We want to offer our dealers a palletizing robot for citrus packing houses: the arm, its stand and a gripper, ready to bolt down. Expect 400 a year. The usual carton is 480 x 360 x 170 mm and weighs 10 kg. It has vent slots in the lid, gives a little when held and can be 20 mm over or under size. Some customers pack up to 50 kg. The robot has to carry 80 kg at the tool face, gripper included, with a reach of 2,061 mm. It must set cartons down from 150 to 2,000 mm above the floor, out to 1,500 mm from the middle of the stand, and work all the way round. Some infeed conveyors slope by up to 10 degrees toward the robot, and the carton has to be picked square to them.

The main joints should reach 170 degrees a second and the carton should turn at 350. That pace must hold all day with the 10 kg carton. With 50 kg, half of it will do. The stand gets 900 x 900 mm of concrete floor. There is 400 V three-phase for 4.5 kVA and air at 6 bar, and the control cabinet stands apart. Make it IP54, because the halls are dusty and wet. If power or air fails, neither the arm nor the carton may drop.

Dealers install and look after these with a forklift or crane and ordinary hand tools. Keep the arm without its stand under 700 kg. They must be able to grease it without taking motors off, change any backup battery without losing the joint positions, and reset those positions on site. They also fit their own tools, so the tool face has to be ISO 9409-1-80-6-M8. Give them a spare air line, signal wires and room to draw in a 10 mm fieldbus cable later.

## Design

**What the packing hall asks of the arm**

The hardest pose is 80 kg held level at full reach. The payload alone then asks 80 x 9.81 x 1.92 = 1,500 N m of the shoulder, and the arm's own weight more than doubles that. The stand has a different worst case: the shoulder's peak torque during a full-speed swing. I add 8.0 kN m of peak torque, 0.5 for weight ahead of the swivel axis, and about 3.5 kN of swing force acting 0.54 m up. That gives some 10.5 kN m at the arm's foot and 15 at the floor.

**Five driven joints**

A gantry over the pallets would need legs outside the 900 mm square. A four-axis arm with parallel rods keeps the carton level by itself, but cannot follow a 10° conveyor. A sixth joint would only add mass at the wrist. I take five axes in series: swivel, shoulder, elbow, pitch and flange.

The lower arm is 870 mm long. The wrist lies 1,025 mm ahead of the elbow and 210 above it, and the shoulder is 145 mm ahead of the swivel. Reach is 145 + 870 + √(1,025² + 210²) = 2,061 mm.

The carton's underside hangs 735 mm below the wrist, so the wrist works between 885 and 2,735 mm above the floor. A mounting face at 1,200 mm puts the shoulder at 1,740, near the middle of that.

**Shoulder and elbow: pinned by torque and speed**

I estimate 4,050 N m of holding torque at the shoulder. A 5.5 kW motor gives 35 N m, and through 141:1 at 83% that is 4,100. A 3 kW motor would give only 2,220. At 4,000 rpm the same ratio yields 170°/s, so a higher one misses the speed and a lower one the torque.

The elbow holds an estimated 1,783 N m. A 3 kW motor through 129:1 is rated at 1,900. The swivel carries no weight in its turning direction. It has the same 3 kW motor, a 22:78 gear pair and a hollow 35:1 reducer, 124:1 in all, for 1,900 N m rated and 4,700 peak.

All five reducers are bought cycloidal units whose own angular-contact bearings form the joints. The pitch joint also has a support bearing on its left. Each motor has a spring-applied brake and an absolute encoder.

**Keeping the wrist light**

Each kilogram at the wrist costs the shoulder 19 N m, and it has about 50 in hand. Motors at the wrist would also add 16 x 9.81 x 0.95 = 150 N m at the elbow, which has 117 to spare. Both 0.85 kW wrist motors therefore sit behind the elbow housing and drive two concentric shafts through the forearm, each by a 28:40 gear pair.

The outer shaft drives pitch through bevel gears and a 57:1 reducer, 130:1 in all. The inner one drives the flange through two mitre pairs, a spur pair and 41:1, 59:1 in all. Pitching turns the flange slightly, which the controller corrects. The gears are case-hardened 16MnCr5 with ground or lapped flanks, because they run at about 1,000 to 3,700 rpm.

**A full turn that still ends at a stop**

A fixed pin and a fixed dog would block a 360° range. A pawl under the head trails past the pin in the base and swings against one of two buffered stops, just beyond ±180°. The stop pins of swivel and elbow have a narrowed waist that bends in a crash, and are then renewed.

**Castings and stand**

At 400 a year sand-casting patterns pay and die-casting tools do not. The base is grey iron; the turning head, lower arm and tilting body are ductile iron. Elbow housing, forearm, wrist housing, cheek and gear cover are A356-T6. Cast faces have draft, and about 3 mm of stock where they are machined.

The forearm is a tube that tapers from 119 to 116 mm in front of its root, with a wall of 10.5 to 9 mm. Payload and wrist weight plus 1,000 N m of pitch torque stress it to about 17 MPa at either end of that wall.

The stand is a 320 x 25 mm S235 tube between 25 mm plates, with four gussets. At 15 kN m the tube sees 9.5 MPa. The top plate's seats are milled after welding, so the base lands on flat metal.

**Holding a vented carton**

Suction cups leak on vent slots, so two padded jaws clamp the carton's sides. An 80 mm cylinder with a 20 mm rod pulls them together with about 2,540 N at 6 bar. At a friction of 0.5 on two faces that holds 2,540 N, against 540 N of weight for 55 kg and 1,140 N in a full-speed swing. The carton stops the jaw in mid-stroke, leaving 40 mm to open and 35 to follow a small or soft one.

The force at the pads acts 128 mm below the cylinder's line and twists each jaw with 325 N m. On the sliding jaw two rail carriages, rated at 350 N m each, share it. A valve with a spring would snap open jaws shut on a hand when the cabinet is switched off, so this one has two coils and stays where it is without power. Its non-return inlet holds the grip without air. With that alone a torn hose would still drop the carton, so the cylinder's closing port has its own pilot-operated non-return valve, with a hand release. A tee on the opening port feeds its pilot.

**Cables through the joints**

The harness runs up through the swivel's hollow middle, then outside the lower arm in clips, with a loop of about 710 mm at shoulder and elbow. In the swivel, 700 mm of free length takes half a turn each way, about 257° a metre. I use torsion-rated signal cables and fine-stranded single cores, untied in a greased braid. Two 10 mm air lines, 23 user cores with earth and a tube of 12 mm bore reach the box on the elbow.

**Building and servicing**

The swivel reducer goes under the head, the head onto the base, and the base onto the stand. Shoulder, lower arm and elbow follow. The wrist is built on the forearm at the bench. A tapered nose then guides the inner shaft into its spline blind.

Five grease nipples are reached with all motors in place; the two wrist reducers have plugged holes that take a nipple. The backup battery is changed with the cabinet switched on, which keeps the encoders alive. The arm could then move beside the fitter, so the cabinet has a padlocked switch that cuts the drives and the brake supply but not the encoders. Reamed 5 mm holes on both sides of every joint take a zeroing gauge. Four bolted brackets accept fork tines or sling hooks.

**Check against the brief**

- Reach: met, 2,061 mm.
- Payload, 80 kg: not shown yet. While the load hangs straight under the wrist, the shoulder has 1% in hand, but on estimated weights. At full reach a load centred more than about 60 mm ahead of the wrist exceeds the rated torque. The shoulder needs a stronger drive, or the buyer must agree to a limit on that offset, which is still to be asked. A load test must then settle it.
- Stacking: met. With a 170 mm lift over the 2,000 mm level it still reaches 1,666 mm.
- All-round work and 10° slope: met, ±180° and 15°.
- Top speeds: to be tested under load. The motors turn fast enough, at 3,995 rpm for the shoulder and 3,420 for the flange, but above their rated 1,500 rpm they give less torque. Their torque curves must be checked against a full-speed cycle before release.
- All-day pace: to be tested. Pitch needs an estimated 365 N m with 10 kg, for 400 rated. With 55 kg a full-speed swing needs 900, so steady work drops to about 110°/s, still above half.
- Cartons: met for size, 20 mm either way if a taller one is held lower in the jaws, and for weight, up to 55 kg with a clamp of about 25 kg. The grip on cardboard, which a regulator turns down for light cartons, is to be tested.
- Arm mass: met, about 550 kg by estimate, against a limit of 700.
- Floor space: met, 800 x 800 mm.
- Tool face, spare air line and signal wires: met, with six M8 on an 80 mm circle, the second 10 mm line and the 13 cores that the clamp leaves free.
- Drawing in a fieldbus cable, and service with hand tools: provided for, to be tested.
- No drop on failure: provided for, with a torn clamp hose too, to be tested.
- IP54 and 4.5 kVA: to be tested. The motors are rated at 13.2 kW together, so the draw over a work cycle must be worked out first.

The weakest point is the swivel's cable run. The empty fieldbus tube dislikes twist, so it turns in its gland, and the whole run needs a life test. The first castings should be sectioned, and some dowels may need fitting by hand.

design.py (build123d, millimetres) builds the pieces and their assembly, and ends with product, the parts list, where each made piece names the folder of its shop programs. Its other words: bodies: what moves as one, the first standing still; joins: how the copies of a body hold; joints: a tree, each at 0 in the pose drawn; stops: copies that meet at the end of a range; couples: gears, screws, belts and cables; followers: pushed along until they touch; order: each copy with the way it comes from, and how far; show: about six seconds of the product at work; stands: false if it is held, hung or bolted down; mounted: what a wall, door or bench holds; pushed: stays until it is moved on; carries: the load of its use; yearly: how many are made in a year; spec: the ratings, loads, sizes and flows of such a product; drives: what moves each axis; tools: tool points with their payload; harnesses: wires and cables with their ends, holds and runs, cut to length. Part 1 of 5:

FILE: design.py
"""Five-axis palletizing arm, 80 kg payload and 2,061 mm reach, on its pedestal, with a carton clamp.

In each link's own frame x points forward, y to the robot's left and z up.
"""

import math
from bisect import bisect
from functools import cache
from itertools import accumulate
from typing import NamedTuple

from build123d import *


# ------------------------------------------------------------------ Skeleton
STAND = 1200  # floor to mounting face
SHOULDER_X, SHOULDER_Z = 145, 540
LOWER_ARM = 870
FOREARM_Z, FOREARM = 210, 1025
TOOL_FACE = 175

BASE_HEADING = -80  # the base faces along the row of pallets
SWIVEL, SHOULDER, ELBOW, FLANGE = -100, 28, 28, 10
PITCH = 90 + ELBOW - SHOULDER  # down from the forearm's line: the tool face is level
TRAVEL = {"swivel": (-180, 180), "shoulder": (-90, 135), "elbow": (-80, 115), "pitch": (-125, 125), "flange": (-360, 360)}
# The elbow counts from square. The controller also keeps the forearm's slope within +35/-160 and the tool within 15 of plumb.

BASE = Pos(0, 0, STAND) * Rot(0, 0, BASE_HEADING)
HEAD = BASE * Rot(0, 0, SWIVEL)
ARM = HEAD * Pos(SHOULDER_X, 0, SHOULDER_Z) * Rot(0, SHOULDER, 0)
UPPER = ARM * Pos(0, 0, LOWER_ARM) * Rot(0, -ELBOW, 0)
WRIST = UPPER * Pos(FOREARM, 0, FOREARM_Z)
TILT = WRIST * Rot(0, PITCH - 90, 0)
HAND = TILT * Pos(0, 0, -TOOL_FACE) * Rot(0, 0, FLANGE)

# ------------------------------------------------------------------ Machined features
STOCK = 3  # left on cast faces that are machined
DRAFT = math.tan(math.radians(1.5))
FIT = 0.04  # taken off a shaft or spigot that slides into its bore
SPIGOT = 0.02  # taken off the spigot of a motor or reducer: h6 in an H7 pilot
PRESS = 0.012  # interference of a bearing ring that turns with its seat
BORING_HEAD = 100
LEAD = 0.5  # lead-in chamfer
WAIST_RADIUS = 3
RUNOUT = 3  # pitches of drilled hole under a blind thread
PITCHES = {3: 0.5, 4: 0.7, 5: 0.8, 6: 1, 8: 1.25, 10: 1.5, 12: 1.75, 16: 2, 20: 2.5, 9.73: 0.907, 13.16: 1.337, 18: 1, 25: 1.5}  # coarse; then G1/8, G1/4, sensor and gland
CLEARANCE = {3: 3.4, 4: 4.5, 5: 5.5, 6: 6.6, 8: 9, 10: 11, 12: 13.5, 16: 17.5, 20: 22}
GREASE_INLET, HUB_PLUG = 9.73, 13.16  # G1/8 for a nipple, G1/4 for a main reducer's outlet
GAUGE_PIN = 5  # of the mastering gauge
UP = (Align.CENTER, Align.CENTER, Align.MIN)
WAYS = {"+X": (1, 0, 0), "-X": (-1, 0, 0), "+Y": (0, 1, 0), "-Y": (0, -1, 0), "+Z": (0, 0, 1), "-Z": (0, 0, -1)}
FLIP = Rot(180, 0, 0)


def facing(way, x=0, y=0, z=0, across=None):
    """The plane through (x, y, z) that looks along way."""
    return Plane((x, y, z), x_dir=across or ((0, 1, 0) if "X" in way else (1, 0, 0)), z_dir=WAYS[way])


def polar(radius, angle):
    return radius * math.cos(math.radians(angle)), radius * math.sin(math.radians(angle))


def ring(count, circle, first=None):
    """Spots on a bolt circle; they straddle the x axis unless the first angle is given."""
    return tuple(polar(circle / 2, (180 / count if first is None else first) + 360 * k / count) for k in range(count))


def corners(x, y):
    return ((x, y), (-x, y), (-x, -y), (x, -y))


class Seat(NamedTuple):
    """A milled face, bore or pocket. size: a diameter, or (length, width, corner radius).
    It reaches depth below the plane and clears stock above it; cored is the diameter that is already open."""
    what: str
    plane: Plane
    size: object
    depth: float = 0
    stock: float = 0
    cored: float = 0
    fit: bool = False


class Boss(NamedTuple):
    """Milled away round a boss of diameter d, out to rim and from the plane up by height."""
    what: str
    plane: Plane
    d: float
    rim: float
    height: float


class Holes(NamedTuple):
    """Like holes that enter from the plane. kind: drilled, reamed, or tapped (d is then the thread).
    passage: how deep the tap drill goes on to open into a room. runout: how many pitches it goes past the tap in a blind hole."""
    what: str
    plane: Plane
    spots: tuple
    d: float
    depth: float
    kind: str = "drilled"
    through: bool = False
    passage: float = 0
    runout: float = RUNOUT

    def places(self, above=0):
        return [self.plane.location * Pos(x, y, above) for x, y in self.spots]


def tapped(what, plane, spots, thread, depth, through=False, passage=0, runout=RUNOUT):
    return Holes(what, plane, spots, thread, depth, "tapped", through, passage, runout)


def clear(what, plane, spots, thread, depth):
    return Holes(what, plane, spots, CLEARANCE[thread], depth, "drilled", True)


CENTRE = ((0, 0),)


def inlet(plane, passage, spot=(0, 0)):
    """The way from a grease nipple into a gear room."""
    return tapped("grease inlet", plane, (spot,), GREASE_INLET, 8, passage=passage)


def zero_hole(way, x, y, z, depth=12):
    """Each axis has one on either side of its joint. The two pins of the mastering gauge enter both only at the axis's zero."""
    return Holes("mastering gauge", facing(way, x, y, z), CENTRE, GAUGE_PIN, depth, "reamed")


def outline(plane, size):
    """A circle, a slot or a rounded rectangle about the plane's origin, or a list of corners."""
    if isinstance(size, list):
        return polygon(plane, size)
    with BuildSketch(plane) as sketch:
        if not isinstance(size, tuple):
            Circle(size / 2)
        elif size[1] == 2 * size[2]:
            SlotOverall(size[0], size[1])
        else:
            RectangleRounded(*size)
    return sketch.sketch


def cutters(f):
    """The solids that a feature takes away."""
    with BuildPart() as tool:
        if isinstance(f, Boss):
            rod(f.rim, 0, f.height, bore=f.d)
        elif isinstance(f, Holes):
            rod(f.d, -f.depth, 0)
            if f.kind == "tapped" and not f.through:
                rod(round(f.d - PITCHES[f.d], 1), -max(f.depth + f.runout * PITCHES[f.d], f.passage), 0)
        elif f.fit and isinstance(f.size, tuple):
            taper(Plane.XY, (-f.depth, f.size), (-LEAD, f.size), (0, (f.size[0] + 2 * LEAD, f.size[1] + 2 * LEAD, f.size[2] + LEAD)))
        elif f.fit:
            r = f.size / 2
            spin([(0, -f.depth), (r, -f.depth), (r, -LEAD), (r + LEAD, 0), (0, 0)])
        else:
            extrude(outline(Plane.XY.offset(-f.depth), f.size), f.depth + f.stock)
    return [place * tool.solid() for place in (f.places() if isinstance(f, Holes) else [f.plane.location])]


def machine(*features):
    """Cuts the features from the part that is being built."""
    add([solid for f in features for solid in cutters(f)], mode=Mode.SUBTRACT)


def polygon(plane, points):
    """A closed outline; a third number rounds that corner."""
    with BuildSketch(plane) as sketch:
        with BuildLine():
            Polyline(*[p[:2] for p in points], close=True)
        make_face()
        for x, y, radius in (p for p in points if len(p) == 3):
            fillet(sketch.vertices().sort_by_distance((x, y, 0))[0], radius)
    return sketch.sketch


def spin(points, about=Plane.XY, mode=Mode.ADD):
    """Revolves an outline of (radius, height) round the plane's normal."""
    section = polygon(Plane(about.origin, x_dir=about.x_dir, z_dir=-about.y_dir), points)
    revolve(section, Axis(about.origin, about.z_dir), mode=mode)


def rod(d, start, end, bore=0, mode=Mode.ADD):
    """A cylinder or tube along z."""
    spin([(bore / 2, start), (d / 2, start), (d / 2, end), (bore / 2, end)], mode=mode)


def taper(plane, *levels, mode=Mode.ADD):
    """A drafted block through (height, size) levels."""
    loft([outline(plane.offset(height), size) for height, size in levels], ruled=True, mode=mode)


def gable(plane, size):
    """The stock on a flat end, drafted both ways from the parting; the plane's x is the pull."""
    face = outline(Plane.XY, size)
    half, eaves = face.bounding_box().max.X + 1, STOCK - 0.5
    with BuildPart() as cap:
        extrude(face, 3 * STOCK)
        extrude(polygon(Plane.XZ, [(-half, 0), (half, 0), (half, eaves), (0, eaves + 0.019 * half), (-half, eaves)]), 2 * half, both=True, mode=Mode.INTERSECT)
    add(plane.location * cap.solid())


class Turned(NamedTuple):
    """A lathe part's outside and inside as (radius, z), both from the low end up, and its grooves as (diameter, from z, to z).
    bell: the radius that rounds the bore's high end. waist: a groove with round corners."""
    outer: list
    inner: list = None
    grooves: tuple = ()
    bell: float = 0
    waist: tuple = ()

    def section(self):
        mouth, *rest = (self.inner or [(0, self.outer[0][1]), (0, self.outer[-1][1])])[::-1]
        return [*self.outer, (*mouth, self.bell) if self.bell else mouth, *rest]


def steps(start, *runs, inside=False, lead=LEAD):
    """A stepped outline from runs of (diameter, z at its end), with a lead-in at both ends."""
    points = []
    for d, end in runs:
        points += [(d / 2, start), (d / 2, end)]
        start = end
    (r0, z0), (r1, z1), out = points[0], points[-1], lead if inside else -lead
    return [(r0 + out, z0), (r0, z0 + lead), *points[1:-1], (r1, z1 - lead), (r1 + out, z1)]


def bores(start, *runs, lead=LEAD):
    return steps(start, *runs, inside=True, lead=lead)


def turn(t):
    """Adds a lathe part to the part that is being built."""
    spin(t.section())
    for d, start, end in t.grooves:
        rod(d + 20, start, end, bore=d, mode=Mode.SUBTRACT)
    if t.waist:
        d, start, end = t.waist
        spin([(d / 2, start, WAIST_RADIUS), (d, start), (d, end), (d / 2, end, WAIST_RADIUS)], mode=Mode.SUBTRACT)


def hexagon(across_flats, start, end, mode=Mode.ADD):
    with BuildSketch(Plane.XY.offset(start)) as flats:
        RegularPolygon(across_flats / 2, 6, major_radius=False)
    extrude(flats.sketch, end - start, mode=mode)


# ------------------------------------------------------------------ Sheet metal
BEND_RADII = {2: 2, 6: 8}  # inside, by thickness


class Flap(NamedTuple):
    """A leg bent square, up (1) or down (-1), to the left of the edge from start to end.
    Its shape and cuts are measured along that edge, and out from where the bend ends."""
    start: tuple
    end: tuple
    way: int
    shape: list
    cuts: tuple = ()

    @property
    def along(self):
        return (Vector(*self.end) - Vector(*self.start)).normalized()

    def axis(self, thick):
        return Axis((*self.start, BEND_RADII[thick] + thick if self.way > 0 else -BEND_RADII[thick]), self.along * self.way)

    def plane(self, thick):
        """Where the leg's underside comes to lie."""
        out = Vector(0, 0, 1).cross(self.along)
        return Plane(self.axis(thick).position + out * (BEND_RADII[thick] + thick * (self.way > 0)), x_dir=self.along, z_dir=out * -self.way)


class Sheet(NamedTuple):
    """A laser-cut piece that lies on z = 0. cuts: (shape, spots) that the laser takes out; holes are machined afterwards."""
    thick: float
    shape: object
    cuts: tuple = ()
    flaps: tuple = ()
    holes: tuple = ()


def blank(leg):
    with BuildSketch() as sketch:
        add(outline(Plane.XY, leg.shape))
        for shape, spots in leg.cuts:
            cut = outline(Plane.XY, shape)
            with Locations(*spots):
                add(cut, mode=Mode.SUBTRACT)
    return sketch.sketch


def fold(s):
    """Adds a sheet piece to the part that is being built."""
    extrude(blank(s), s.thick, dir=(0, 0, 1))
    for flap in s.flaps:
        edge = Face(Wire.make_polygon([(*flap.start, 0), (*flap.end, 0), (*flap.end, s.thick), (*flap.start, s.thick)]))
        revolve(edge, flap.axis(s.thick), 90)
        extrude(flap.plane(s.thick) * blank(flap), s.thick, dir=flap.plane(s.thick).z_dir)
    if s.holes:
        machine(*s.holes)


# ------------------------------------------------------------------ Gear teeth
PRESSURE_ANGLE = math.radians(20)
# The gears run at motor speed, so a gear grinder finishes their hardened flanks: spur gears are ground, bevel gears lapped in pairs.
# They are cut here to the finished size, without that stock
BACKLASH, SPLINE_PLAY = 0.02, 0.05  # of the module, off each gear and each half of a spline


def flank(module, teeth, backlash=BACKLASH, beyond=1.1):
    """One side of the tooth space that lies on +x, from the root out: a radial foot, then the involute."""
    pitch_r = module * teeth / 2
    base, root, tip = pitch_r * math.cos(PRESSURE_ANGLE), pitch_r - 1.25 * module, pitch_r + beyond * module
    low, points = max(base, root + 0.1 * module), []
    for r in (root, *(low + (tip - low) * (k / 4) ** 1.5 for k in range(5))):
        roll = math.acos(min(base / r, 1))
        angle = (math.pi / 2 + backlash) / teeth + math.tan(roll) - roll - math.tan(PRESSURE_ANGLE) + PRESSURE_ANGLE
        points.append((r * math.cos(angle), r * math.sin(angle)))
    return points


def tooth_space(side):
    """The face between a flank, given in space, and its mirror image."""
    one, other = [Vector(p) for p in side], [Vector(x, -y, z) for x, y, z in side]
    lines = [(other[1], other[0]), (other[0], one[0]), (one[0], one[1]), (one[-1], other[-1])]
    return Face(Wire([*(Edge.make_line(a, b) for a, b in lines), Edge.make_three_point_arc(*one[1::2]), Edge.make_three_point_arc(*other[1::2])]))


class Spur(NamedTuple):
    """Hobbed teeth from z = start to end; one stands on +x."""
    module: float
    teeth: int
    start: float
    end: float
    backlash: float = BACKLASH

    @property
    def tip_d(self):
        return self.module * (self.teeth + 2)

    def space(self):
        return Solid.extrude(tooth_space([(x, y, self.start) for x, y in flank(self.module, self.teeth, self.backlash)]), (0, 0, self.end - self.start))

    def socket(self):
        """The corners of a broached hole that takes these teeth as a spline."""
        side = [(math.hypot(x, y), math.degrees(math.atan2(y, x))) for x, y in flank(self.module, self.teeth, -self.backlash, 1.15)[1:]]
        return [polar(r, 360 * (k + 0.5) / self.teeth + a) for k in range(self.teeth) for r, a in [(r, -a) for r, a in side[::-1]] + side]


class Bevel(NamedTuple):
    """Straight bevel teeth for shafts at right angles. The apex lies at z = apex and the gear below it; one tooth stands on +x."""
    module: float
    teeth: int
    mate: int
    apex: float = 0

    @property
    def cone(self):
        return math.atan2(self.teeth, self.mate)

    def heel(self, height):
        """Radius, and depth under the apex, at this height over the pitch circle on the back cone."""
        return self.module * self.teeth / 2 + height * math.cos(self.cone), self.module * self.mate / 2 - height * math.sin(self.cone)

    def crown(self, front):
        """The blank from under the heel's root, over the tips, to a face that lies front under the apex."""
        (root, low), (tip, high) = self.heel(-1.5 * self.module), self.heel(self.module)
        return [(root, self.apex - low), (tip, self.apex - high), (tip * front / high, self.apex - front)]

    def side(self):
        """A flank at the heel, measured from the apex."""
        count = self.teeth / math.cos(self.cone)
        return [(r, y, -depth) for x, y in flank(self.module, count) for r, depth in [self.heel(x - self.module * count / 2)]]

    def space(self):
        ends = [tooth_space([(k * x, k * y, self.apex + k * z) for x, y, z in self.side()]).outer_wire() for k in (0.55, 1.05)]
        return Solid.make_loft(ends, ruled=True)


def cut_teeth(gear):
    space = gear.space()
    add([Rot(0, 0, 360 * (k + 0.5) / gear.teeth) * space for k in range(gear.teeth)], mode=Mode.SUBTRACT)


# ------------------------------------------------------------------ Sculpted bodies
class Row(NamedTuple):
    """A level section of a casting, from back to front (x) and from right to left (y).
    It bulges furthest at x = crown. full: 2 is an ellipse, 6 nearly square; on the right, the left rear and the left front."""
    z: float
    back: float
    front: float
    right: float
    left: float
    crown: float
    full_right: float
    full_rear: float
    full_front: float


def section(row, parting, slope):
    """Both halves lean in from the parting plane by slope, the draft."""
    edges, fine_steps, spans = [], 400, 14
    for side, powers in ((row.left, (row.full_front, row.full_rear)), (row.right, (row.full_right, row.full_right))):
        high = side - parting
        lean = min(slope * abs(high), 0.5 * min(row.front - row.crown, row.crown - row.back))
        fine = []
        for k in range(fine_steps + 1):
            t, ahead = k * math.pi / fine_steps, k < fine_steps / 2
            power = 2 / powers[not ahead]
            rise = math.sin(t) ** power if 0 < k < fine_steps else 0
            reach = row.front - lean * rise if ahead else row.back + lean * rise
            fine.append(Vector(row.crown + (reach - row.crown) * abs(math.cos(t)) ** power, parting + high * rise, row.z))
        run = [0, *accumulate((b - a).length for a, b in zip(fine, fine[1:]))]
        marks = [(bisect(run, s := run[-1] * k / spans) - 1, s) for k in range(1, spans)]
        points = [fine[0], *(fine[i] + (fine[i + 1] - fine[i]) * ((s - run[i]) / (run[i + 1] - run[i])) for i, s in marks), fine[-1]]
        ways = [Vector(-lean, way * high, 0).normalized() * (run[-1] / spans) for way in (1, -1)]
        edges.append(Edge.make_spline(points, ways, parameters=list(range(spans + 1)), scale=False))
    return Wire(edges)


def even(rows, count=28):
    """Rows at even steps, on curves that pass through the given ones and never overshoot them."""
    gaps = [math.hypot(b.z - a.z, max(abs(v - u) for u, v in zip(a[1:5], b[1:5]))) for a, b in zip(rows, rows[1:])]
    rates = [[(v - u) / h for u, v in zip(a, b)] for a, b, h in zip(rows, rows[1:], gaps)]
    slopes = [rates[0], *([2 * p * q / (p + q) if p * q > 0 else 0 for p, q in zip(a, b)] for a, b in zip(rates, rates[1:])), rates[-1]]
    out = []
    for i in range(count):
        s, k = i * sum(gaps) / (count - 1), 0
        while k < len(gaps) - 1 and s > gaps[k]:
            s, k = s - gaps[k], k + 1
        t, h = s / gaps[k], gaps[k]
        out.append(Row(*((1 + 2 * t) * (1 - t) ** 2 * a + t * (1 - t) ** 2 * h * p + t * t * (3 - 2 * t) * b + t * t * (t - 1) * h * q
                         for a, b, p, q in zip(rows[k], rows[k + 1], slopes[k], slopes[k + 1]))))
    return out


def sculpted(rows, parting=0):
    """A smooth solid through the rows, which draws both ways along y from the parting."""
    rows = even([Row(*r) for r in rows])
    near = [(rows[max(k - 1, 0)], rows[min(k + 1, len(rows) - 1)]) for k in range(len(rows))]
    steep = [min(math.hypot(1, max(abs(b.back - a.back), abs(b.front - a.front)) / (b.z - a.z)), 4) for a, b in near]
    return Solid.make_loft([section(row, parting, DRAFT * s) for row, s in zip(rows, steep)])


def barrel(row, depth, parting=0):
    """Rows from the tip of a round hub, depth before the row, up to the row itself."""
    row, out = Row(*row), []
    middle = (row.back + row.front) / 2
    for f in (0.12, 0.2, 0.3, 0.4, 0.5, 0.6, 0.7, 0.8, 0.87, 0.93, 0.97, 0.99, 1):
        wide = 1 - 1.3 * (1 - f) ** 4
        out.append(Row(row.z - depth * math.sqrt(1 - f * f), *(middle + (x - middle) * f for x in (row.back, row.front)),
                       *(parting + (y - parting) * wide for y in (row.right, row.left)), middle + (row.crown - middle) * f, *row[6:]))
    return out


# ------------------------------------------------------------------ Servo motors (bought)
CORD, GROOVE_WIDTH, GROOVE_DEPTH = 2, 2.7, 1.6  # O-rings and their face grooves


class Motor(NamedTuple):
    """An AC servo motor with oil seal, brake and encoder. The flange lies on z = 0, the shaft points to -z and the sockets to +x."""
    side: float
    pilot: float
    circle: float
    screw: float
    flange: float
    stator: float
    brake_d: float
    brake: float
    shaft_d: float
    collar: float
    shaft: float
    key: tuple  # width, and height over the shaft
    end_screw: float

    @property
    def spots(self):
        return ring(4, self.circle)

    @property
    def end_hole(self):
        return tapped("end screw", facing("-Z", z=-self.shaft), CENTRE, self.end_screw, 20)

    @property
    def power_socket(self):
        return facing("+X", x=self.brake_d / 2 + 3, z=self.stator + self.brake / 2)

    @property
    def encoder_socket(self):
        return facing("+X", x=ENCODER_D / 2 + 3, z=self.stator + self.brake + ENCODER / 2)


SHOULDER_MOTOR = Motor(side=180, pilot=114.3, circle=200, screw=12, flange=18, stator=140, brake_d=150, brake=50, shaft_d=35, collar=10, shaft=55, key=(10, 3), end_screw=8)
MAIN_MOTOR = SHOULDER_MOTOR._replace(stator=120, brake=48, shaft_d=28, shaft=43, key=(8, 3))  # swivel and elbow
MOTOR_RUNOUT = 2  # pitches: the shoulder and elbow motors' screw holes end short of a grease room
WRIST_MOTOR = Motor(side=130, pilot=110, circle=145, screw=8, flange=12, stator=100, brake_d=110, brake=40, shaft_d=22, collar=27, shaft=64, key=(6, 2.5), end_screw=6)
MOTOR_PILOT = 4
ENCODER_D, ENCODER = 90, 38
SPINDLE = 16  # the rotor's tail, through brake and encoder
POWER_THREAD, SIGNAL_THREAD, SOCKET = 23, 12, 12  # M23 x 1 and M12 x 1 circular connectors


def o_ring_groove(bore, z, way):
    rod(bore + 2 * GROOVE_WIDTH, z, z + way * GROOVE_DEPTH, bore=bore, mode=Mode.SUBTRACT)


def socket(plane, thread):
    """A circular connector's receptacle on its square foot."""
    extrude(outline(plane, (thread + 8, thread + 8, 3)), -8)
    extrude(outline(plane, thread), SOCKET)


def make_motor(m):
    with BuildPart() as motor:
        with BuildSketch():
            Rectangle(m.side, m.side)
            Circle(m.circle / 2 + 1.25 * m.screw, mode=Mode.INTERSECT)
        extrude(amount=m.flange)
        with BuildSketch(Plane.XY.offset(m.flange)) as frame:
            Rectangle(m.side - 2, m.side - 2)
            chamfer(frame.vertices(), 0.17 * m.side)
            with Locations(*m.spots):  # room for the screws and their driver
                Circle(1.35 * m.screw, mode=Mode.SUBTRACT)
        extrude(amount=m.stator - m.flange)
        with BuildSketch(Plane.XY.offset(2 * m.flange)):  # cooling ribs
            with PolarLocations(m.side / 2, 4), GridLocations(0, m.side / 14, 1, 7):
                Rectangle(14, m.side / 30)
        extrude(amount=m.stator, mode=Mode.SUBTRACT)
        turn(Turned(steps(-MOTOR_PILOT, (m.pilot - SPIGOT, 1))))
        o_ring_groove(m.pilot - SPIGOT, 0, 1)
        spin(rotor_section(m, 0.1, 0.5), mode=Mode.SUBTRACT)
        machine(clear("flange", facing("+Z", z=m.flange), m.spots, m.screw, m.flange))
    return motor.part


def rotor_section(m, play=0, air_gap=0):
    """Journals and magnet drum."""
    journal, drum, front, rear = m.shaft_d / 2 + 3 + play / 2, m.side / 4 + air_gap, m.flange + 8 - play, m.stator - 20 + play
    tail, end = SPINDLE / 2 + play / 2, m.stator + m.brake + 15
    return [(0, -m.collar), (journal, -m.collar), (journal, front), (drum, front), (drum, rear), (tail, rear), (tail, end), (0, end)]


def fitted_key(d, key, start, end, mode=Mode.ADD):
    """A key along z on the +x side of a shaft; subtracted, it gives the hub's keyway."""
    width, proud = key
    with Locations((0, 0, (start + end) / 2)):
        Box(d / 2 + proud + (0.3 if mode == Mode.SUBTRACT else 0), width, abs(end - start), align=(Align.MIN, Align.CENTER, Align.CENTER), mode=mode)


def make_rotor(m):
    with BuildPart() as rotor:
        spin(rotor_section(m))
        turn(Turned(steps(-m.shaft, (m.shaft_d - FIT / 2, 1 - m.collar))))
        fitted_key(m.shaft_d, m.key, 2 - m.shaft, -m.collar - 2)
        machine(m.end_hole)
    return rotor.part


def make_brake(m):
    end = m.stator + m.brake
    with BuildPart() as brake:
        spin([(SPINDLE / 2 + 0.1, m.stator), (m.brake_d / 2, m.stator), (m.brake_d / 2, end, 6), (SPINDLE / 2 + 0.1, end)])
        with BuildSketch(Plane.XY.offset(end)):  # cooling fins across its end
            with GridLocations(8, 0, 2 * (m.brake_d // 24), 1):
                Rectangle(4, m.brake_d)
            Circle(ENCODER_D / 2 + 2, mode=Mode.SUBTRACT)
        extrude(amount=-10, mode=Mode.SUBTRACT)
        socket(m.power_socket, POWER_THREAD)
    return brake.part


def make_encoder(m):
    start = m.stator + m.brake
    with BuildPart() as encoder:
        spin([(0, start), (ENCODER_D / 2, start), (ENCODER_D / 2 - 1, start + ENCODER, 6), (0, start + ENCODER)])
        rod(SPINDLE + 0.2, start, start + 16, mode=Mode.SUBTRACT)
        socket(m.encoder_socket, SIGNAL_THREAD)
        with Locations((0, 0, start + ENCODER - 10)), PolarLocations(ENCODER_D / 2 - 5, 4, 45):  # the cap's screws in their notches
            Cylinder(6, 10, align=UP, mode=Mode.SUBTRACT)
            Cylinder(3.5, 4, align=UP)
    return encoder.part


# ------------------------------------------------------------------ Cycloidal reducers (bought)
class Reducer(NamedTuple):
    """The carrier's output face lies on z = 0 and the input side toward +z. Discs, cranks and pins stay undrawn."""
    ratio: float
    length: float
    case_d: float
    flange_d: float
    flange: tuple  # from z, to z
    case_spots: tuple
    case_screw: float
    case_tapped: bool
    carrier_d: float
    carrier_spots: tuple
    carrier_screw: float
    bore: float

    @property
    def case_holes(self):
        thick, top = self.flange[1] - self.flange[0], facing("+Z", z=self.flange[1])
        return tapped("case", top, self.case_spots, self.case_screw, thick, True) if self.case_tapped else clear("case", top, self.case_spots, self.case_screw, thick)

    @property
    def carrier_holes(self):
        return tapped("carrier", facing("-Z"), self.carrier_spots, self.carrier_screw, 2 * self.carrier_screw)

    @property
    def race(self):
        """Height and width of a main bearing's section."""
        return round(0.3 * (self.case_d - self.carrier_d))

    @property
    def race_d(self):
        return self.carrier_d + 2 * self.race

    @property
    def hollow(self):
        """The main axes' reducers are open on their output side, and an O-ring seals that face."""
        return self.bore > 40

    @property
    def face_ring(self):
        """That O-ring lies inside the bolt circle, so that no grease reaches the screw holes."""
        return self.bore + 4

    @property
    def bearings(self):
        return (NOSE + LIP + 1, self.length - self.race - 1)


NOSE = 8  # the carrier stands out of the case
LIP, LIP_PRELOAD = 7, 1.4  # width of the case's lip seal, and how far the carrier spreads its lip
DRAIN_R, DRAIN_ANGLE, DRAIN_D, DRAIN_RING = 66, 120, 8, 12  # the swivel carrier's grease way, and the O-ring round it that seals on the base
DRAIN_SPOT = polar(DRAIN_R, DRAIN_ANGLE)
SWIVEL_GEAR = Reducer(35, 100, 290, 340, (53, 83), ring(12, 316), 12, False, 240, ring(12, 190), 16, 72)
SHOULDER_GEAR = Reducer(141, 125, 250, 300, (42, 90), ring(16, 276), 12, True, 210, ring(12, 160), 16, 56)
ELBOW_GEAR = Reducer(129, 100, 200, 240, (20, 65), tuple(polar(110, 90 * k + a) for k in range(4) for a in (-20, 0, 20)), 10, True, 165, ring(12, 124), 12, 46)
# The cheek is held on the pitch carrier by ten M10, whose friction bears 1390 N m, and clocked by two dowels on the same circle.
PITCH_CIRCLE = ring(12, 86, 0)
PITCH_DOWELS = PITCH_CIRCLE[::6]
PITCH_TORQUES = (400, 1000)  # N m that this size bears: without end, and in starts and stops
PITCH_GEAR = Reducer(57, 65, 140, 180, (35, 50), ring(8, 160), 8, False, 112, tuple(spot for spot in PITCH_CIRCLE if spot not in PITCH_DOWELS), 10, 24)
FLANGE_GEAR = Reducer(41, 50, 104, 132, (14, 26), ring(8, 118), 6, False, 84, ring(6, 66, 15), 6, 20)
DOWEL, DOWEL_LENGTH = 8, 20
FLANGE_DOWEL, FLANGE_DOWEL_SPOT = (5, 12), (polar(33, 165),)  # clocks the tool flange on its carrier


def make_reducer_case(g):
    with BuildPart() as case:
        turn(Turned(steps(NOSE, (g.case_d, g.flange[0]), (g.flange_d, g.flange[1]), (g.case_d - SPIGOT, g.length), lead=1),
                    bores(NOSE, (g.race_d, g.bearings[0] + g.race), (g.carrier_d + g.race, g.bearings[1]), (g.race_d, g.length))))
        rod(g.carrier_d + g.race + 2, g.length / 2, g.length / 2 + 8, bore=g.carrier_d - 7.9)  # the pin ring
        o_ring_groove(g.case_d - SPIGOT, g.flange[1], -1)
        machine(g.case_holes)
    return case.part


def make_reducer_carrier(g, boss=0):
    with BuildPart() as carrier:
        turn(Turned(steps(0, (g.carrier_d - SPIGOT, g.length / 2 - 0.05), (g.carrier_d - 8, g.length / 2 + 8.05), (g.carrier_d - SPIGOT, g.length - 0.5))))
        spin(input_journal(g, 0.1), mode=Mode.SUBTRACT)
        if g.hollow:
            rod(g.bore + 0.1, 0, g.length, mode=Mode.SUBTRACT)
            o_ring_groove(g.face_ring, 0, 1)
        if g is SWIVEL_GEAR:
            machine(Holes("grease way", facing("+Z", z=g.length), (DRAIN_SPOT,), DRAIN_D, g.length),
                    Boss("groove of the O-ring", facing("+Z", *DRAIN_SPOT), DRAIN_RING, DRAIN_RING + 2 * GROOVE_WIDTH, GROOVE_DEPTH))
        if g is PITCH_GEAR:
            machine(Holes("dowels", facing("-Z"), PITCH_DOWELS, DOWEL, DOWEL_LENGTH / 2 + 1, "reamed"))
        if boss:
            turn(Turned(steps(-3, (boss - SPIGOT, 1))))
            machine(Holes("dowel", facing("-Z"), FLANGE_DOWEL_SPOT, FLANGE_DOWEL[0], FLANGE_DOWEL[1] / 2 + 1, "reamed"))
        machine(g.carrier_holes)
    return carrier.part


def make_ring(bore, outside, width):
    """A plain ring: a bearing ring or a washer."""
    with BuildPart() as part:
        rod(outside, 0, width, bore=bore)
    return part.part


def make_main_bearing(g):
    return make_ring(g.carrier_d, g.race_d, g.race)


def input_start(g):
    return round(0.4 * g.length)


SLEEVE_D, SLEEVE_BORE, SLEEVE_PILOT, SLEEVE_TOP = 104, 74, 80, 104  # the swivel reducer's hollow input
SLEEVE_HOLES = tapped("centre gear", facing("+Z", z=SLEEVE_TOP), ring(6, 92), 6, 12)


def input_journal(g, play=0):
    """The part of the input shaft that runs in the carrier, with its thrust collar."""
    r, z = (SLEEVE_D if g is SWIVEL_GEAR else g.bore) / 2 + play / 2, input_start(g)
    return [(0, z - play), (r + 3, z - play), (r + 3, z + 6 + play), (r, z + 6 + play), (r, g.length), (0, g.length)]


def make_input_sleeve():
    with BuildPart() as sleeve:
        spin(input_journal(SWIVEL_GEAR))
        rod(SLEEVE_D, SWIVEL_GEAR.length, SLEEVE_TOP)
        turn(Turned(steps(SLEEVE_TOP - 1, (SLEEVE_PILOT - FIT, SLEEVE_TOP + 4))))
        rod(SLEEVE_BORE, 0, SLEEVE_TOP + 4, mode=Mode.SUBTRACT)
        machine(SLEEVE_HOLES)
    return sleeve.part


INPUT_GRIP = 15  # the wall that the end screw draws against the motor's shaft


def make_input_gear(g, m, motor_face):
    """The reducer's input gear, whose socket takes the motor's keyed shaft."""
    floor = motor_face - m.shaft
    with BuildPart() as gear:
        spin(input_journal(g))
        rod(g.bore, g.length, motor_face - m.collar - 1)
        machine(Seat("socket", facing("+Z", z=motor_face - m.collar - 1), m.shaft_d, m.shaft - m.collar - 1, fit=True),
                clear("end screw", facing("+Z", z=floor), CENTRE, m.end_screw, INPUT_GRIP))
        rod(20, 0, floor - INPUT_GRIP, mode=Mode.SUBTRACT)
        fitted_key(m.shaft_d, m.key, floor, motor_face, Mode.SUBTRACT)
    return gear.part


class Stub(NamedTuple):
    """A wrist reducer's keyed input shaft."""
    d: float
    shoulder: float
    end: float
    key: tuple

    @property
    def end_hole(self):
        return tapped("end screw", facing("+Z", z=self.end), CENTRE, 5, 11)


def make_input_shaft(g, stub):
    with BuildPart() as shaft:
        spin(input_journal(g))
        rod(g.bore, g.length - 1, stub.shoulder)
        turn(Turned(steps(stub.shoulder - 1, (stub.d - FIT / 2, stub.end))))
        fitted_key(stub.d, stub.key, stub.shoulder + 1, stub.end - 1)
        machine(stub.end_hole)
    return shaft.part


# ------------------------------------------------------------------ Hard stops
# A stop is a tempered steel bush that is sunk in a bored seat, with a polyurethane buffer round it. The seat takes the blow; the screw only keeps the bush in.
# Every stop bears its drive's peak torque: 44 kN at the shoulder, 26 at the elbow, 25 at the swivel. Buffer and steel are renewed after a crash.
BUSH_D, BUSH_SUNK, STOP, STOP_D, STOP_SCREW = 36, 50, 40, 60, 8
# In the aluminium elbow the steel must give first: its waist bends at 49 kN, when the deeper seat bears 130 MPa. The 555 J of a full-speed crash take 7 degrees of overrun.
ELBOW_PIN_SUNK, ELBOW_WAIST = 70, (23, 1, 24)
# The swivel's pin stands free in a pocket. Its waist bends at 59 kN, before pawl, pivot or a seat gives, and takes the 2.8 kJ of a full-speed crash in 15 degrees.
SWIVEL_PIN_SUNK, SWIVEL_PIN, SWIVEL_WAIST, PIN_POCKET = 70, 80, (33, 1, 52), (72, 38, 19)
PIN_GROOVE, SET_SCREW = (33, -50, -40), 20
DOG_D, OVERRUN = 44, 1  # what meets a stop, and by how many degrees past the software limit


def stop_angles(radius, low, high):
    """Where two stops stand, for a dog that travels from low to high."""
    gap = OVERRUN + math.degrees(2 * math.asin((STOP_D + DOG_D) / 4 / radius))
    return low - gap, high + gap


def stop_seats(planes, sunk=BUSH_SUNK):
    return [f for plane in planes for f in (Seat("bore of a stop", plane, BUSH_D, sunk, fit=True), tapped("stop screw", plane.offset(-sunk), CENTRE, STOP_SCREW, 15))]


# The swivel makes a whole turn, so its dog is a pawl that trails under the head: the pin in the base pushes it aside, until it lies against one of two stops.
PAWL_ANGLE, PAWL_R, PAWL_LENGTH, PAWL_WIDTH, PAWL_SEAT = 10, 300, 104, 32, 262  # left of the head's line, its pivot's radius, and the face that it hangs under
BASE_STOP_R, PAWL_STOP = 192, 95  # the base's pin from the swivel axis, and the two stops from the pivot
PAWL_SWING = math.degrees(math.asin((BUSH_D + PAWL_WIDTH) / 2 / (PAWL_R - BASE_STOP_R))) + OVERRUN * BASE_STOP_R / (PAWL_R - BASE_STOP_R)
PIVOT_D, PIVOT, PIVOT_THREAD, PIVOT_TIP, PIVOT_SUNK = 16, 30, 12, 18, 4.5  # shoulder screw ISO 7379
PAWL_AT = Rot(0, 0, PAWL_ANGLE) * Pos(PAWL_R, 0, PAWL_SEAT) * Rot(0, 180, 0)  # x toward the swivel axis, z down
PAWL_THICK, PAWL_EYE = 25, 24.5  # the rolled plate, and what a spot face leaves of it under the screw's head, so that a thick plate swings freely too
PAWL_BORE = Holes("pivot", facing("-Z", -PAWL_LENGTH / 2), CENTRE, PIVOT_D, PAWL_THICK, "reamed", True)
PAWL_SPOT_FACE = Seat("spot face", facing("+Z", -PAWL_LENGTH / 2, 0, PAWL_EYE), 26, stock=STOCK)
PAWL = Sheet(PAWL_THICK, (PAWL_LENGTH + PAWL_WIDTH, PAWL_WIDTH, PAWL_WIDTH / 2), holes=(PAWL_BORE, PAWL_SPOT_FACE))


def make_pawl():
    return sheet_piece(PAWL)


# ------------------------------------------------------------------ Base
FOOT, FOOT_TOP, PAD = 468, 30, 3
BASE_TOP = 212
SWIVEL_SEAT = 175  # the swivel reducer's output face
SWIVEL_AT = Pos(0, 0, SWIVEL_SEAT)
BOX_BACK, BOX_WIDTH, BOX_TOP, BOX_FLOOR = -382, 252, 204, 18
PANEL_Z, LID_X, LID_SIZE = 108, -296, (160, 190, 10)
FOOT_SPOTS = corners(195, 155) + corners(155, 195)  # eight M20
FOOT_DOWEL, FOOT_DOWEL_SPOTS = (16, 40), ((200, 200), (-200, -200))  # they locate the base on its pedestal
TUBE_D, TUBE_BORE, TUBE_FLANGE, TUBE_RIM = 70, 64, 90, 15  # the cable tube
GUIDE_RIM, GUIDE_HOLE = 3, TUBE_D + 6  # the flange of the guide at each of its ends, and the cored hole round the guide's neck
BOX_FRONT, PASSAGE = -192, (100, 70, 10)  # the connector box's inner wall, and the harness's way through it

BASE_PADS = [Seat("foot pad", facing("-Z", x, y), (136, 136, 12), stock=STOCK) for x, y in corners(175, 175)]
BASE_INNER_FACE = Seat("seat of the carrier screws", facing("-Z", z=SWIVEL_SEAT - 25), 224, stock=STOCK, cored=GUIDE_HOLE)
BASE_CARRIER_HOLES = clear("carrier screws", facing("+Z", z=SWIVEL_SEAT), SWIVEL_GEAR.carrier_spots, 16, 25)
BASE_SEATS = [Seat("rim of the swivel seat", facing("+Z", z=SWIVEL_SEAT + 5), 296, stock=STOCK, cored=228),
              Seat("swivel seat", facing("+Z", z=SWIVEL_SEAT + 5), SWIVEL_GEAR.carrier_d, 5, cored=GUIDE_HOLE, fit=True),
              Seat("seat of the cable tube", facing("+Z", z=SWIVEL_SEAT), TUBE_FLANGE, TUBE_RIM + GUIDE_RIM, cored=GUIDE_HOLE, fit=True)]
BASE_SPOTFACES = [Seat("spot face", facing("+Z", x, y, FOOT_TOP), 40, stock=STOCK) for x, y in FOOT_SPOTS]
BASE_FOOT_HOLES = clear("foot bolts", facing("+Z", z=FOOT_TOP), FOOT_SPOTS, 20, FOOT_TOP)
BASE_BACK = Seat("face of the connector plate", facing("-X", BOX_BACK, 0, PANEL_Z), (BOX_WIDTH + 24, 240, 12), stock=7)
BASE_LID = Seat("face of the lid", facing("+Z", LID_X, 0, BOX_TOP), (LID_SIZE[0] + 4, 226, 12), stock=BASE_TOP + STOCK - BOX_TOP)
PANEL_SPOTS, LID_SPOTS = corners(108, 80) + ((0, 80), (0, -80)), corners(71, 85)
BASE_PANEL_HOLES = tapped("connector plate", BASE_BACK.plane, PANEL_SPOTS, 6, 12)
BASE_LID_HOLES = tapped("lid", BASE_LID.plane, LID_SPOTS, 6, 12)
BASE_CLIP = facing("+Z", -248, -9, BOX_FLOOR, across=(1, -5, 0))
BASE_EARTH = tapped("earth screw", facing("+Z", -335, -45, BOX_FLOOR), CENTRE, 6, BOX_FLOOR - PAD, True)


class Clip(NamedTuple):
    """A rubber-lined P-clip, band 15 wide, for an M6 screw: the bundle runs along y, the screw stands at +x."""
    d: float

    @property
    def height(self):
        return self.d / 2 + CLIP_WALL

    @property
    def screw(self):
        return self.d / 2 + CLIP_LEG

    def hole(self, plane, depth, through=True):
        return tapped("clip", plane, ((self.screw, 0),), 6, depth, through)


CLIP_WALL, CLIP_WIDTH, CLIP_GRIP, CLIP_LEG = 3, 15, 2, 10
# Each clip has the size of what it holds, so that its lining grips.
ENTRY_CLIP, SWIVEL_CLIP, TRUNK_CLIP, BRANCH_CLIP, SHELF_CLIP, PACK_CLIP, HOSE_CLIP = map(Clip, (25, 35, 32, 15, 13, 22, 12))
BASE_CLIP_HOLE = ENTRY_CLIP.hole(BASE_CLIP, BOX_FLOOR - PAD)
BASE_GATE = Seat("stub of the gate", facing("-Z", FOOT / 2 + 18.5, 0, PAD + 16), (40, 76, 12), stock=16)
BOX_ROOF, PIN_SEAT, PIN_BOSS = BOX_TOP - 4, 177, (96, 76, 38)  # the mouth of the stop pin's bore, and the boss round it inside the box
BASE_STOP = facing("+Z", *polar(BASE_STOP_R, 180 + PAWL_ANGLE), PIN_SEAT, across=polar(1, 270 + PAWL_ANGLE))  # x along the blow, y toward the swivel axis
BASE_STOP_SEATS = [Seat("pocket of the stop pin", BASE_STOP, PIN_POCKET, stock=BOX_ROOF + STOCK - PIN_SEAT), Seat("bore of the stop pin", BASE_STOP, BUSH_D, SWIVEL_PIN_SUNK, fit=True)]
BASE_SET_SCREW = tapped("set screw", Plane(BASE_STOP.location * facing("-Y", 0, -PIN_BOSS[2], sum(PIN_GROOVE[1:]) / 2).location), CENTRE, STOP_SCREW, PIN_BOSS[2] - PIN_GROOVE[0] / 2, True)
# Grease goes in over the swivel reducer, and the old leaves under it, through the carrier and the base
BASE_OUTLET = Plane((*polar(175, DRAIN_ANGLE), SWIVEL_SEAT - 13), x_dir=(0, 0, 1), z_dir=polar(1, DRAIN_ANGLE))
BASE_OUTLET_FACE = Seat("face of the outlet plug", BASE_OUTLET, (24, 92, 3), stock=6)
BASE_DRAIN = [tapped("grease outlet", BASE_OUTLET, CENTRE, HUB_PLUG, 15, passage=117), Holes("grease way", facing("+Z", z=SWIVEL_SEAT), (DRAIN_SPOT,), DRAIN_D, 13)]
BASE_FEATURES = [*BASE_PADS, BASE_GATE, BASE_INNER_FACE, *BASE_SEATS, *BASE_SPOTFACES, BASE_BACK, BASE_LID, *BASE_STOP_SEATS, BASE_SET_SCREW,
                 BASE_CARRIER_HOLES, BASE_FOOT_HOLES, BASE_PANEL_HOLES, BASE_LID_HOLES, BASE_CLIP_HOLE, BASE_EARTH, BASE_OUTLET_FACE, *BASE_DRAIN,
                 Holes("dowels", facing("+Z", z=FOOT_TOP + 2), FOOT_DOWEL_SPOTS, FOOT_DOWEL[0], FOOT_TOP + 2, "reamed", True), zero_hole("-Y", 24, -171.5, 202)]


@cache
def base_skin():
    with BuildPart() as skin:
        taper(Plane.XY, (PAD, (FOOT, FOOT, 30)), (FOOT_TOP - 2, (FOOT - 2, FOOT - 2, 29)), (FOOT_TOP + 2, (FOOT - 10, FOOT - 10, 25)))
        spin([(0, 10), (218, 10), (218, FOOT_TOP + 1), (198, FOOT_TOP + 3, 12), (180, 150, 60), (174, 172, 60), (172, BASE_TOP, 6), (0, BASE_TOP)])
        taper(facing("+Z", x=BOX_BACK + 134), (PAD, (280, BOX_WIDTH, 12)), (BOX_TOP - 10, (272, BOX_WIDTH - 8, 12)), (BOX_ROOF, (268, BOX_WIDTH - 18, 12)))
        taper(facing("+Z", x=LID_X), (BOX_TOP - 8, (164, 198, 14)), (BOX_TOP + STOCK, (162, 194, 12)))
        for pad in BASE_PADS:
            taper(pad.plane, (-PAD - 1, (108, 108, 26)), (STOCK, (106, 106, 25)))
    return skin.part


@cache
def base_core():
    """The room under the reducer and the connector box, which drains between the foot pads; prints below, above and behind."""
    seat = SWIVEL_SEAT + STOCK
    with BuildPart() as core:
        spin([(0, -30), (148, -30), (150, PAD), (149, 22), (181, 42, 10), (165, seat - 31, 14), (GUIDE_HOLE / 2, seat - 31), (GUIDE_HOLE / 2, seat),
              (115, seat), (117, seat + 5), (150, seat + 5), (151, BASE_TOP - 1), (149, BASE_TOP + 30), (0, BASE_TOP + 30)])
        extrude(outline(facing("-X", -120, 0, BOX_FLOOR + PASSAGE[1] / 2), PASSAGE), 90)
        extrude(outline(facing("-X", BOX_FRONT, 0, (BOX_FLOOR + 186) / 2), (BOX_WIDTH - 32, 186 - BOX_FLOOR, 10)), 172)
        taper(BASE_STOP, (-SWIVEL_PIN_SUNK - 12, (76, 56, 28)), (-SWIVEL_PIN_SUNK, PIN_BOSS), (BOX_ROOF - PIN_SEAT, PIN_BOSS), mode=Mode.SUBTRACT)
        extrude(outline(facing("-X", -350, 0, PANEL_Z), (184, 130, 10)), 45)
        taper(facing("+Z", x=BOX_BACK - 26), (PAD, (46, 204, 4)), (PANEL_Z + 72, (42, 196, 4)))
        taper(facing("+Z", x=LID_X), (180, (135, 146, 12)), (BOX_TOP + 30, (132, 143, 12)))
    return core.part


def make_base():
    with BuildPart() as base:
        add(base_skin())
        add(base_core(), mode=Mode.SUBTRACT)
        machine(*BASE_FEATURES)
    return base.part


# ------------------------------------------------------------------ Turning head
HEAD_FACE = SWIVEL_SEAT + SWIVEL_GEAR.flange[1]
HEAD_ROOF, HEAD_FLOOR, HEAD_PAD = 303, 320, 335  # under and on the gear chamber's roof, and the motor's pad
SWIVEL_MODULE, SWIVEL_PINION, CENTRE_GEAR = 2.5, 22, 78
SWIVEL_OFFSET = SWIVEL_MODULE * (SWIVEL_PINION + CENTRE_GEAR) / 2

SHOULDER_SEAT, SHOULDER_MOTOR_Y = -130, 25  # the reducer's output face and the motor's flange
SHOULDER_RING = SHOULDER_SEAT + SHOULDER_GEAR.flange[1]
RECESS, HEAD_CROWN, CROWN_Y = 304, 732, 56  # the shoulder motor's recess; the top and the left face of the slotted block over it
SWIVEL_MOTOR_AT = facing("+Z", -SWIVEL_OFFSET, 0, HEAD_PAD, across=(-1, 0, 0))
SHOULDER_AT = facing("+Y", SHOULDER_X, SHOULDER_SEAT, SHOULDER_Z, across=(0, 0, -1))
SHOULDER_MOTOR_AT = SHOULDER_AT.offset(SHOULDER_MOTOR_Y - SHOULDER_SEAT)
LUG_X, LUG_Y, LUG_Z = 150, 215, 298  # the pads of the transport brackets
RIGHT_LUG_XS = (50, -LUG_X)  # a second pair on the right, so that the four straddle the centre of mass; the front one stands clear of the lower arm
LUG_SPOTS = ((-38, 0), (38, 0))
SHOULDER_DOG = (183, 55)  # radius, and angle ahead of the arm's line
CABLE_PORT = (18, 420)  # x and z of the shell's hole for the shoulder motor's cables
SHELL_PAD, SHELL_SPOTS = facing("+Y", -72, 208, 378), corners(26, 22)  # four bosses for the user's equipment
SHAFT_SEAL = (TUBE_D, 90, 10)
# Inside the shell, a pad leads a riser's metal to the housing of the swivel's gears, and thickens toward that riser
FEED_PAD_AT, FEED_PAD = facing("+Y", 0, 198, 295), ((-56, (110, 40, 8)), (0, (130, 80, 16)))

HEAD_ROWS = [(262, -225, 318, -26, 172, -50, 6, 2.5, 2), (280, -248, 346, -36, 195, -50, 6, 2.5, 2), (320, -256, 356, -36, 204, -55, 6, 2.6, 2),
             (390, -256, 345, -36, 200, -60, 6, 2.7, 2), (450, -246, 324, -36, 188, -60, 6, 2.8, 2), (540, -196, 320, -36, 160, -30, 6, 2.8, 2.1),
             (620, -105, 301, -36, 125, 25, 6, 2.6, 2.3), (670, -15, 262, -36, 96, 90, 6, 2.5, 2.5), (702, 65, 212, -34, 68, 132, 5, 2.5, 2.5),
             (715, 127, 163, -9, 16, 145, 4, 2.5, 2.5)]
HEAD_ROOM = [(276, -212, 304, -14, 158, -50, 5, 2.5, 2), (290, -235, 333, -23, 182, -50, 5, 2.5, 2), (322, -243, 342, -23, 191, -55, 5, 2.6, 2),
             (390, -243, 331, -23, 187, -60, 5, 2.7, 2), (448, -233, 310, -23, 175, -60, 5, 2.8, 2), (534, -184, 296, -23, 148, -30, 5, 2.8, 2.1),
             (612, -96, 280, -23, 113, 25, 5, 2.6, 2.3), (655, -15, 245, -20, 88, 90, 5, 2.5, 2.5)]

SWIVEL_STOPS = [Plane(PAWL_AT * Pos(polar(PAWL_STOP, side * (PAWL_SWING + math.degrees(math.asin((STOP_D + PAWL_WIDTH) / 2 / PAWL_STOP)))))) for side in (1, -1)]
HEAD_UNDERSIDE = [Seat("face of the swivel reducer", facing("-Z", z=HEAD_FACE), 352, stock=6, cored=280),
                  Seat("pilot of the swivel reducer", facing("-Z", z=HEAD_FACE), SWIVEL_GEAR.case_d, 19, cored=208, fit=True),
                  Seat("face round the seal", facing("-Z", z=HEAD_ROOF), 110, stock=STOCK, cored=GUIDE_HOLE),
                  Seat("seat of the seal", facing("-Z", z=HEAD_ROOF), SHAFT_SEAL[1], SHAFT_SEAL[2] + GUIDE_RIM, cored=GUIDE_HOLE, fit=True),
                  Seat("pad of the pawl", facing("-Z", 256, 42, PAWL_SEAT), (146, 222, 12), stock=6), *stop_seats(SWIVEL_STOPS),
                  Seat("seat of the pawl's pivot", Plane(PAWL_AT), PIVOT_D, PIVOT_SUNK, fit=True), tapped("pivot", Plane(PAWL_AT).offset(-PIVOT_SUNK), CENTRE, PIVOT_THREAD, PIVOT_TIP + 3)]
HEAD_CASE_HOLES = tapped("swivel case screws", facing("-Z", z=HEAD_FACE), SWIVEL_GEAR.case_spots, 12, 23)
HEAD_BRACKET_HOLES = tapped("cable bracket", facing("+Z", z=HEAD_PAD), ((56, -142), (56, -172)), 8, 16)
HEAD_TOP = [Seat("pad of the swivel motor", SWIVEL_MOTOR_AT, (184, 188, 32), stock=7, cored=66),
            Seat("pad of the cable bracket", facing("+Z", 66, -128, HEAD_PAD), (134, 148, 32), stock=7),
            Seat("pilot of the swivel motor", SWIVEL_MOTOR_AT, MAIN_MOTOR.pilot, MOTOR_PILOT + 1, cored=66, fit=True)]
HEAD_SWIVEL_MOTOR_HOLES = tapped("swivel motor", SWIVEL_MOTOR_AT, MAIN_MOTOR.spots, 12, 20)
HEAD_LUGS = [facing("+Y", x, LUG_Y, LUG_Z) for x in (LUG_X, -LUG_X)]
RIGHT_LUGS = [facing("-Y", x, -LUG_Y, LUG_Z, across=(-1, 0, 0)) for x in RIGHT_LUG_XS]
CROWN_FACE = Seat("face of the crown block", facing("+Y", SHOULDER_X, CROWN_Y, HEAD_CROWN - 12), (124, 24, 3), stock=2 * STOCK)
MOTOR_CORE = 108  # cored through the wall between a motor and its reducer, so that both pilots are finished from one side
HEAD_LEFT = [Seat("floor of the motor recess", SHOULDER_MOTOR_AT, RECESS - 6, stock=STOCK, cored=MOTOR_CORE),
             *[Seat("pad of a transport bracket", lug, (140, 80, 32), stock=STOCK) for lug in HEAD_LUGS],
             Seat("face of the bosses", SHELL_PAD, (80, 72, 12), stock=STOCK)]
HEAD_SHOULDER_HOLES = clear("shoulder case screws", SHOULDER_MOTOR_AT, SHOULDER_GEAR.case_spots, 12, SHOULDER_MOTOR_Y - SHOULDER_RING)
HEAD_SHOULDER_MOTOR_HOLES = tapped("shoulder motor", SHOULDER_MOTOR_AT, SHOULDER_MOTOR.spots, 12, 20, runout=MOTOR_RUNOUT)
HEAD_LUG_HOLES = [tapped("transport bracket", lug, LUG_SPOTS, 16, 28) for lug in HEAD_LUGS + RIGHT_LUGS]
HEAD_RING = facing("-Y", SHOULDER_X, SHOULDER_RING, SHOULDER_Z)
SHOULDER_STOPS = [Plane(HEAD_RING.location * Pos(polar(SHOULDER_DOG[0], 90 - SHOULDER_DOG[1] - a))) for a in stop_angles(SHOULDER_DOG[0], *TRAVEL["shoulder"])]


def pilots(ring_face, g, m, wall):
    """A reducer's pilot, and its motor's in line behind it. wall: from the reducer's face to the motor's."""
    depth = g.length - g.flange[1] + 1
    return [Seat("pilot of the reducer", ring_face, g.case_d, depth, cored=MOTOR_CORE, fit=True), Seat("pilot of the motor", ring_face.offset(-depth), m.pilot, wall - depth + 1, cored=MOTOR_CORE, fit=True)]


HEAD_RIGHT = [Seat("face of the shoulder reducer", HEAD_RING, 316, stock=STOCK, cored=240),
              *[Seat("face of a stop", plane, STOP_D + 2, stock=STOCK) for plane in SHOULDER_STOPS], *stop_seats(SHOULDER_STOPS),
              *pilots(HEAD_RING, SHOULDER_GEAR, SHOULDER_MOTOR, SHOULDER_MOTOR_Y - SHOULDER_RING)]
RIGHT_PADS = [Seat("pad of a transport bracket", lug, (128, 66, 3), stock=STOCK) for lug in RIGHT_LUGS]
SWIVEL_INLET, SHOULDER_INLET = inlet(Plane((0, 0, 297), z_dir=polar(1, -107)).offset(174), 72), inlet(SHOULDER_MOTOR_AT, 30, (0, 108))
HEAD_VENTS = [tapped("swivel vents", facing("+Z", z=HEAD_PAD), ((44, -85), (72, -63)), 6, HEAD_PAD - HEAD_ROOF, True), tapped("shoulder vent", SHOULDER_MOTOR_AT, ((-108, 0),), 6, 29, True)]
HEAD_TOOLING = clear("tooling holes", facing("-Z", z=HEAD_FACE - 6), ((LUG_X, 11 - LUG_Y), (-LUG_X, 11 - LUG_Y), polar(162, 120)), 8, 78)
HEAD_REST = Seat("top of the crown block", facing("+Z", SHOULDER_X, 15, HEAD_CROWN), (124, 92, 3), stock=2 * STOCK)
HEAD_FEATURES = [HEAD_TOOLING, HEAD_REST, *HEAD_UNDERSIDE, *HEAD_TOP, *HEAD_LEFT, *HEAD_RIGHT, *RIGHT_PADS, HEAD_CASE_HOLES, HEAD_BRACKET_HOLES, HEAD_SWIVEL_MOTOR_HOLES,
                 HEAD_SHOULDER_HOLES, HEAD_SHOULDER_MOTOR_HOLES, *HEAD_LUG_HOLES, SWIVEL_INLET, SHOULDER_INLET, *HEAD_VENTS,
                 tapped("equipment", SHELL_PAD, SHELL_SPOTS, 8, 10), CROWN_FACE, tapped("crown block", CROWN_FACE.plane, ((-30, 0), (30, 0)), 8, 16),
                 zero_hole("-Y", -30, -172, 266), zero_hole("+X", 320, -16, SHOULDER_Z, 14)]
SHOULDER_AXIS = facing("+Y", SHOULDER_X, 0, SHOULDER_Z)


@cache
def head_floor():
    """The housing of the swivel's gears, with the pads of the motor, the cable bracket and the transport brackets."""
    with BuildPart() as floor:
        spin([(0, HEAD_FACE), (174, HEAD_FACE), (174, HEAD_FLOOR - 4, 8), (0, HEAD_FLOOR)], facing("+Z", across=(0, 1, 0)))
        gable(facing("-Z", z=HEAD_FACE, across=(0, 1, 0)), 348)
        taper(facing("+Y", -SWIVEL_OFFSET, 0, HEAD_PAD - 19), (-90, (140, 43, 6)), (-82, (166, 43.5, 6)), (-66, (179, 44.5, 6)), (0, (182, 48, 6)), (90, (178, 44, 6)))
        taper(facing("-Y", 66, 0, HEAD_PAD - 14), (0, (68, 40, 6)), (185, (60, 33, 6)))
        for lug in HEAD_LUGS:
            extrude(outline(lug, (112, 44, 22)), -42)
        for plane in SHOULDER_STOPS:
            taper(plane, (-78, STOP_D - 8), (SHOULDER_RING, STOP_D + 3), (STOCK, STOP_D - 1))
        for plane, radius, height in (*((plane, STOP_D / 2, 78) for plane in SWIVEL_STOPS), (Plane(PAWL_AT), 18, 44)):
            spin([(0, 0.4 - STOCK), (radius, 1 - STOCK, 3), (radius, height - 3, 12), (0, height)], facing("+Z", *plane.origin))
    return floor.part


@cache
def head_skin():
    with BuildPart() as skin:
        add(sculpted(HEAD_ROWS))
        taper(facing("+Y", SHOULDER_X, 0, HEAD_CROWN - 15), (-28, (96, 44, 3)), (0, (98, 46, 3)), (CROWN_Y + STOCK, (95, 43, 3)))
        taper(facing("+Y", SHOULDER_X, 0, HEAD_CROWN), (-30, (20, 32, 3)), (0, (18, 30, 3)), (CROWN_Y + 5, (21, 33, 3)), mode=Mode.SUBTRACT)
        for side in (1, -1):
            split(bisect_by=Plane((0, 0, HEAD_ROWS[0][0] + 0.5), z_dir=(0, side * 0.02, 1)))
            split(bisect_by=Plane((0, 0, HEAD_CROWN + STOCK + 1), z_dir=(0, side * 0.02, -1)))
        for lug in HEAD_LUGS:
            taper(lug, (-125, (134, 65, 29)), (STOCK, (120, 60, 27)))
        for lug in RIGHT_LUGS:
            taper(lug, (30 - LUG_Y, (128, 68, 30)), (STOCK, (120, 60, 27)))
        for spot in SHELL_SPOTS:
            taper(Plane(SHELL_PAD.location * Pos(spot)), (-16, 26), (STOCK, 20))
        taper(facing("+Y", 254, 0, PAWL_SEAT + 12), (-32, (112, 32, 3)), (0, (132, 35, 3)), (72, (128, 32, 3)))  # the pawl's pad
        taper(facing("+Y", *SWIVEL_STOPS[0].offset(-10).origin), (-52, (STOP_D + 3, 27.6, 3)), (1, (STOP_D + 0.6, 25.6, 3)))
        add(head_floor())
        taper(HEAD_RING, (-25, 312), (STOCK, 306))
    return skin.part


@cache
def head_cores():
    """The shell's room with the swivel motor's bay, the gear chamber, and the shoulder's recess and bore."""
    with BuildPart() as room:
        add(sculpted(HEAD_ROOM, 8))
        extrude(outline(SHOULDER_AXIS, RECESS + 26), 250, both=True, mode=Mode.SUBTRACT)
        add(head_floor(), mode=Mode.SUBTRACT)
        taper(FEED_PAD_AT, *FEED_PAD, mode=Mode.SUBTRACT)
        taper(facing("+Y", CABLE_PORT[0], 0, CABLE_PORT[1]), (118, (86, 58, 28)), (235, (80, 52, 25)))
    with BuildPart() as bay:
        taper(facing("+Y", -162, 0, HEAD_PAD + 186), (-70, (266, 360, 20)), (0, (270, 364, 20)), (102, (266, 360, 20)))
        taper(facing("+Y", -4, 0, HEAD_FLOOR + 55), (-70, (70, 106, 16)), (0, (74, 110, 16)), (30, (72, 108, 16)))  # the harness's way out of the swivel
    with BuildPart() as chamber:
        spin([(0, HEAD_FACE - 44), (141, HEAD_FACE - 40), (141, HEAD_FACE + 16), (105, HEAD_FACE + 16), (105, HEAD_ROOF, 3), (56, HEAD_ROOF), (53, HEAD_ROOF - STOCK),
              (GUIDE_HOLE / 2, HEAD_ROOF - STOCK), (GUIDE_HOLE / 2, HEAD_PAD + 20), (0, HEAD_PAD + 21)])
        extrude(outline(SWIVEL_MOTOR_AT.offset(20), 68), HEAD_FACE - HEAD_PAD - 5)  # the pinion's room
    with BuildPart() as recess:
        back = SHOULDER_SEAT + SHOULDER_GEAR.length + 1 - STOCK
        spin([(0, -80), (121, -80), (122, back), (MOTOR_CORE / 2, back), (MOTOR_CORE / 2, SHOULDER_MOTOR_Y + STOCK), (RECESS / 2 + 2, SHOULDER_MOTOR_Y + STOCK, 3), (RECESS / 2 - 2, 212), (0, 212)], SHOULDER_AXIS)
    return room.part, bay.part, chamber.part, recess.part


def make_turning_head():
    with BuildPart() as head:
        add(head_skin())
        add(head_cores(), mode=Mode.SUBTRACT)
        machine(*HEAD_FEATURES)
    return head.part


# ------------------------------------------------------------------ Lower arm
ARM_PARTING, ELBOW_SEAT, ARM_PAD = -165, -150, -262  # y of the mould's parting, the elbow reducer's output face and the cover pads
LOW_HUB, TOP_HUB, LOW_WEB, TOP_WEB = 166, 128, 35, 25
ARM_ROWS = [*barrel((0, -LOW_HUB, LOW_HUB, -218, -96, 0, 6, 7, 7), LOW_HUB, ARM_PARTING),
            (60, -160, 160, -221, -96, 0, 6, 7, 7), (150, -136, 136, -228, -96, 0, 5, 6, 6), (270, -110, 110, -240, -106, 0, 4.5, 5, 5),
            (450, -102, 102, -252, -140, 0, 4.5, 5, 5), (640, -102, 102, -254, -146, 0, 4.5, 5, 5), (740, -112, 112, -240, -143, 0, 4.5, 5, 5),
            (820, -125, 125, -218, -139, 0, 5, 6, 6),
            *barrel((LOWER_ARM, -TOP_HUB, TOP_HUB, -210, -138, 0, 6, 7, 7), -TOP_HUB, ARM_PARTING)[::-1]]
ARM_ROOM = [(140, -112, 112, -204, -120, 0, 4, 5, 5), (160, -121, 121, -217, -108, 0, 5, 6, 6), (270, -98, 98, -228, -118, 0, 4.5, 5, 5),
            (450, -90, 90, -240, -152, 0, 4.5, 5, 5), (640, -90, 90, -242, -158, 0, 4.5, 5, 5), (740, -99, 99, -227, -155, 0, 4.5, 5, 5),
            (758, -90, 90, -212, -164, 0, 4, 4, 4)]
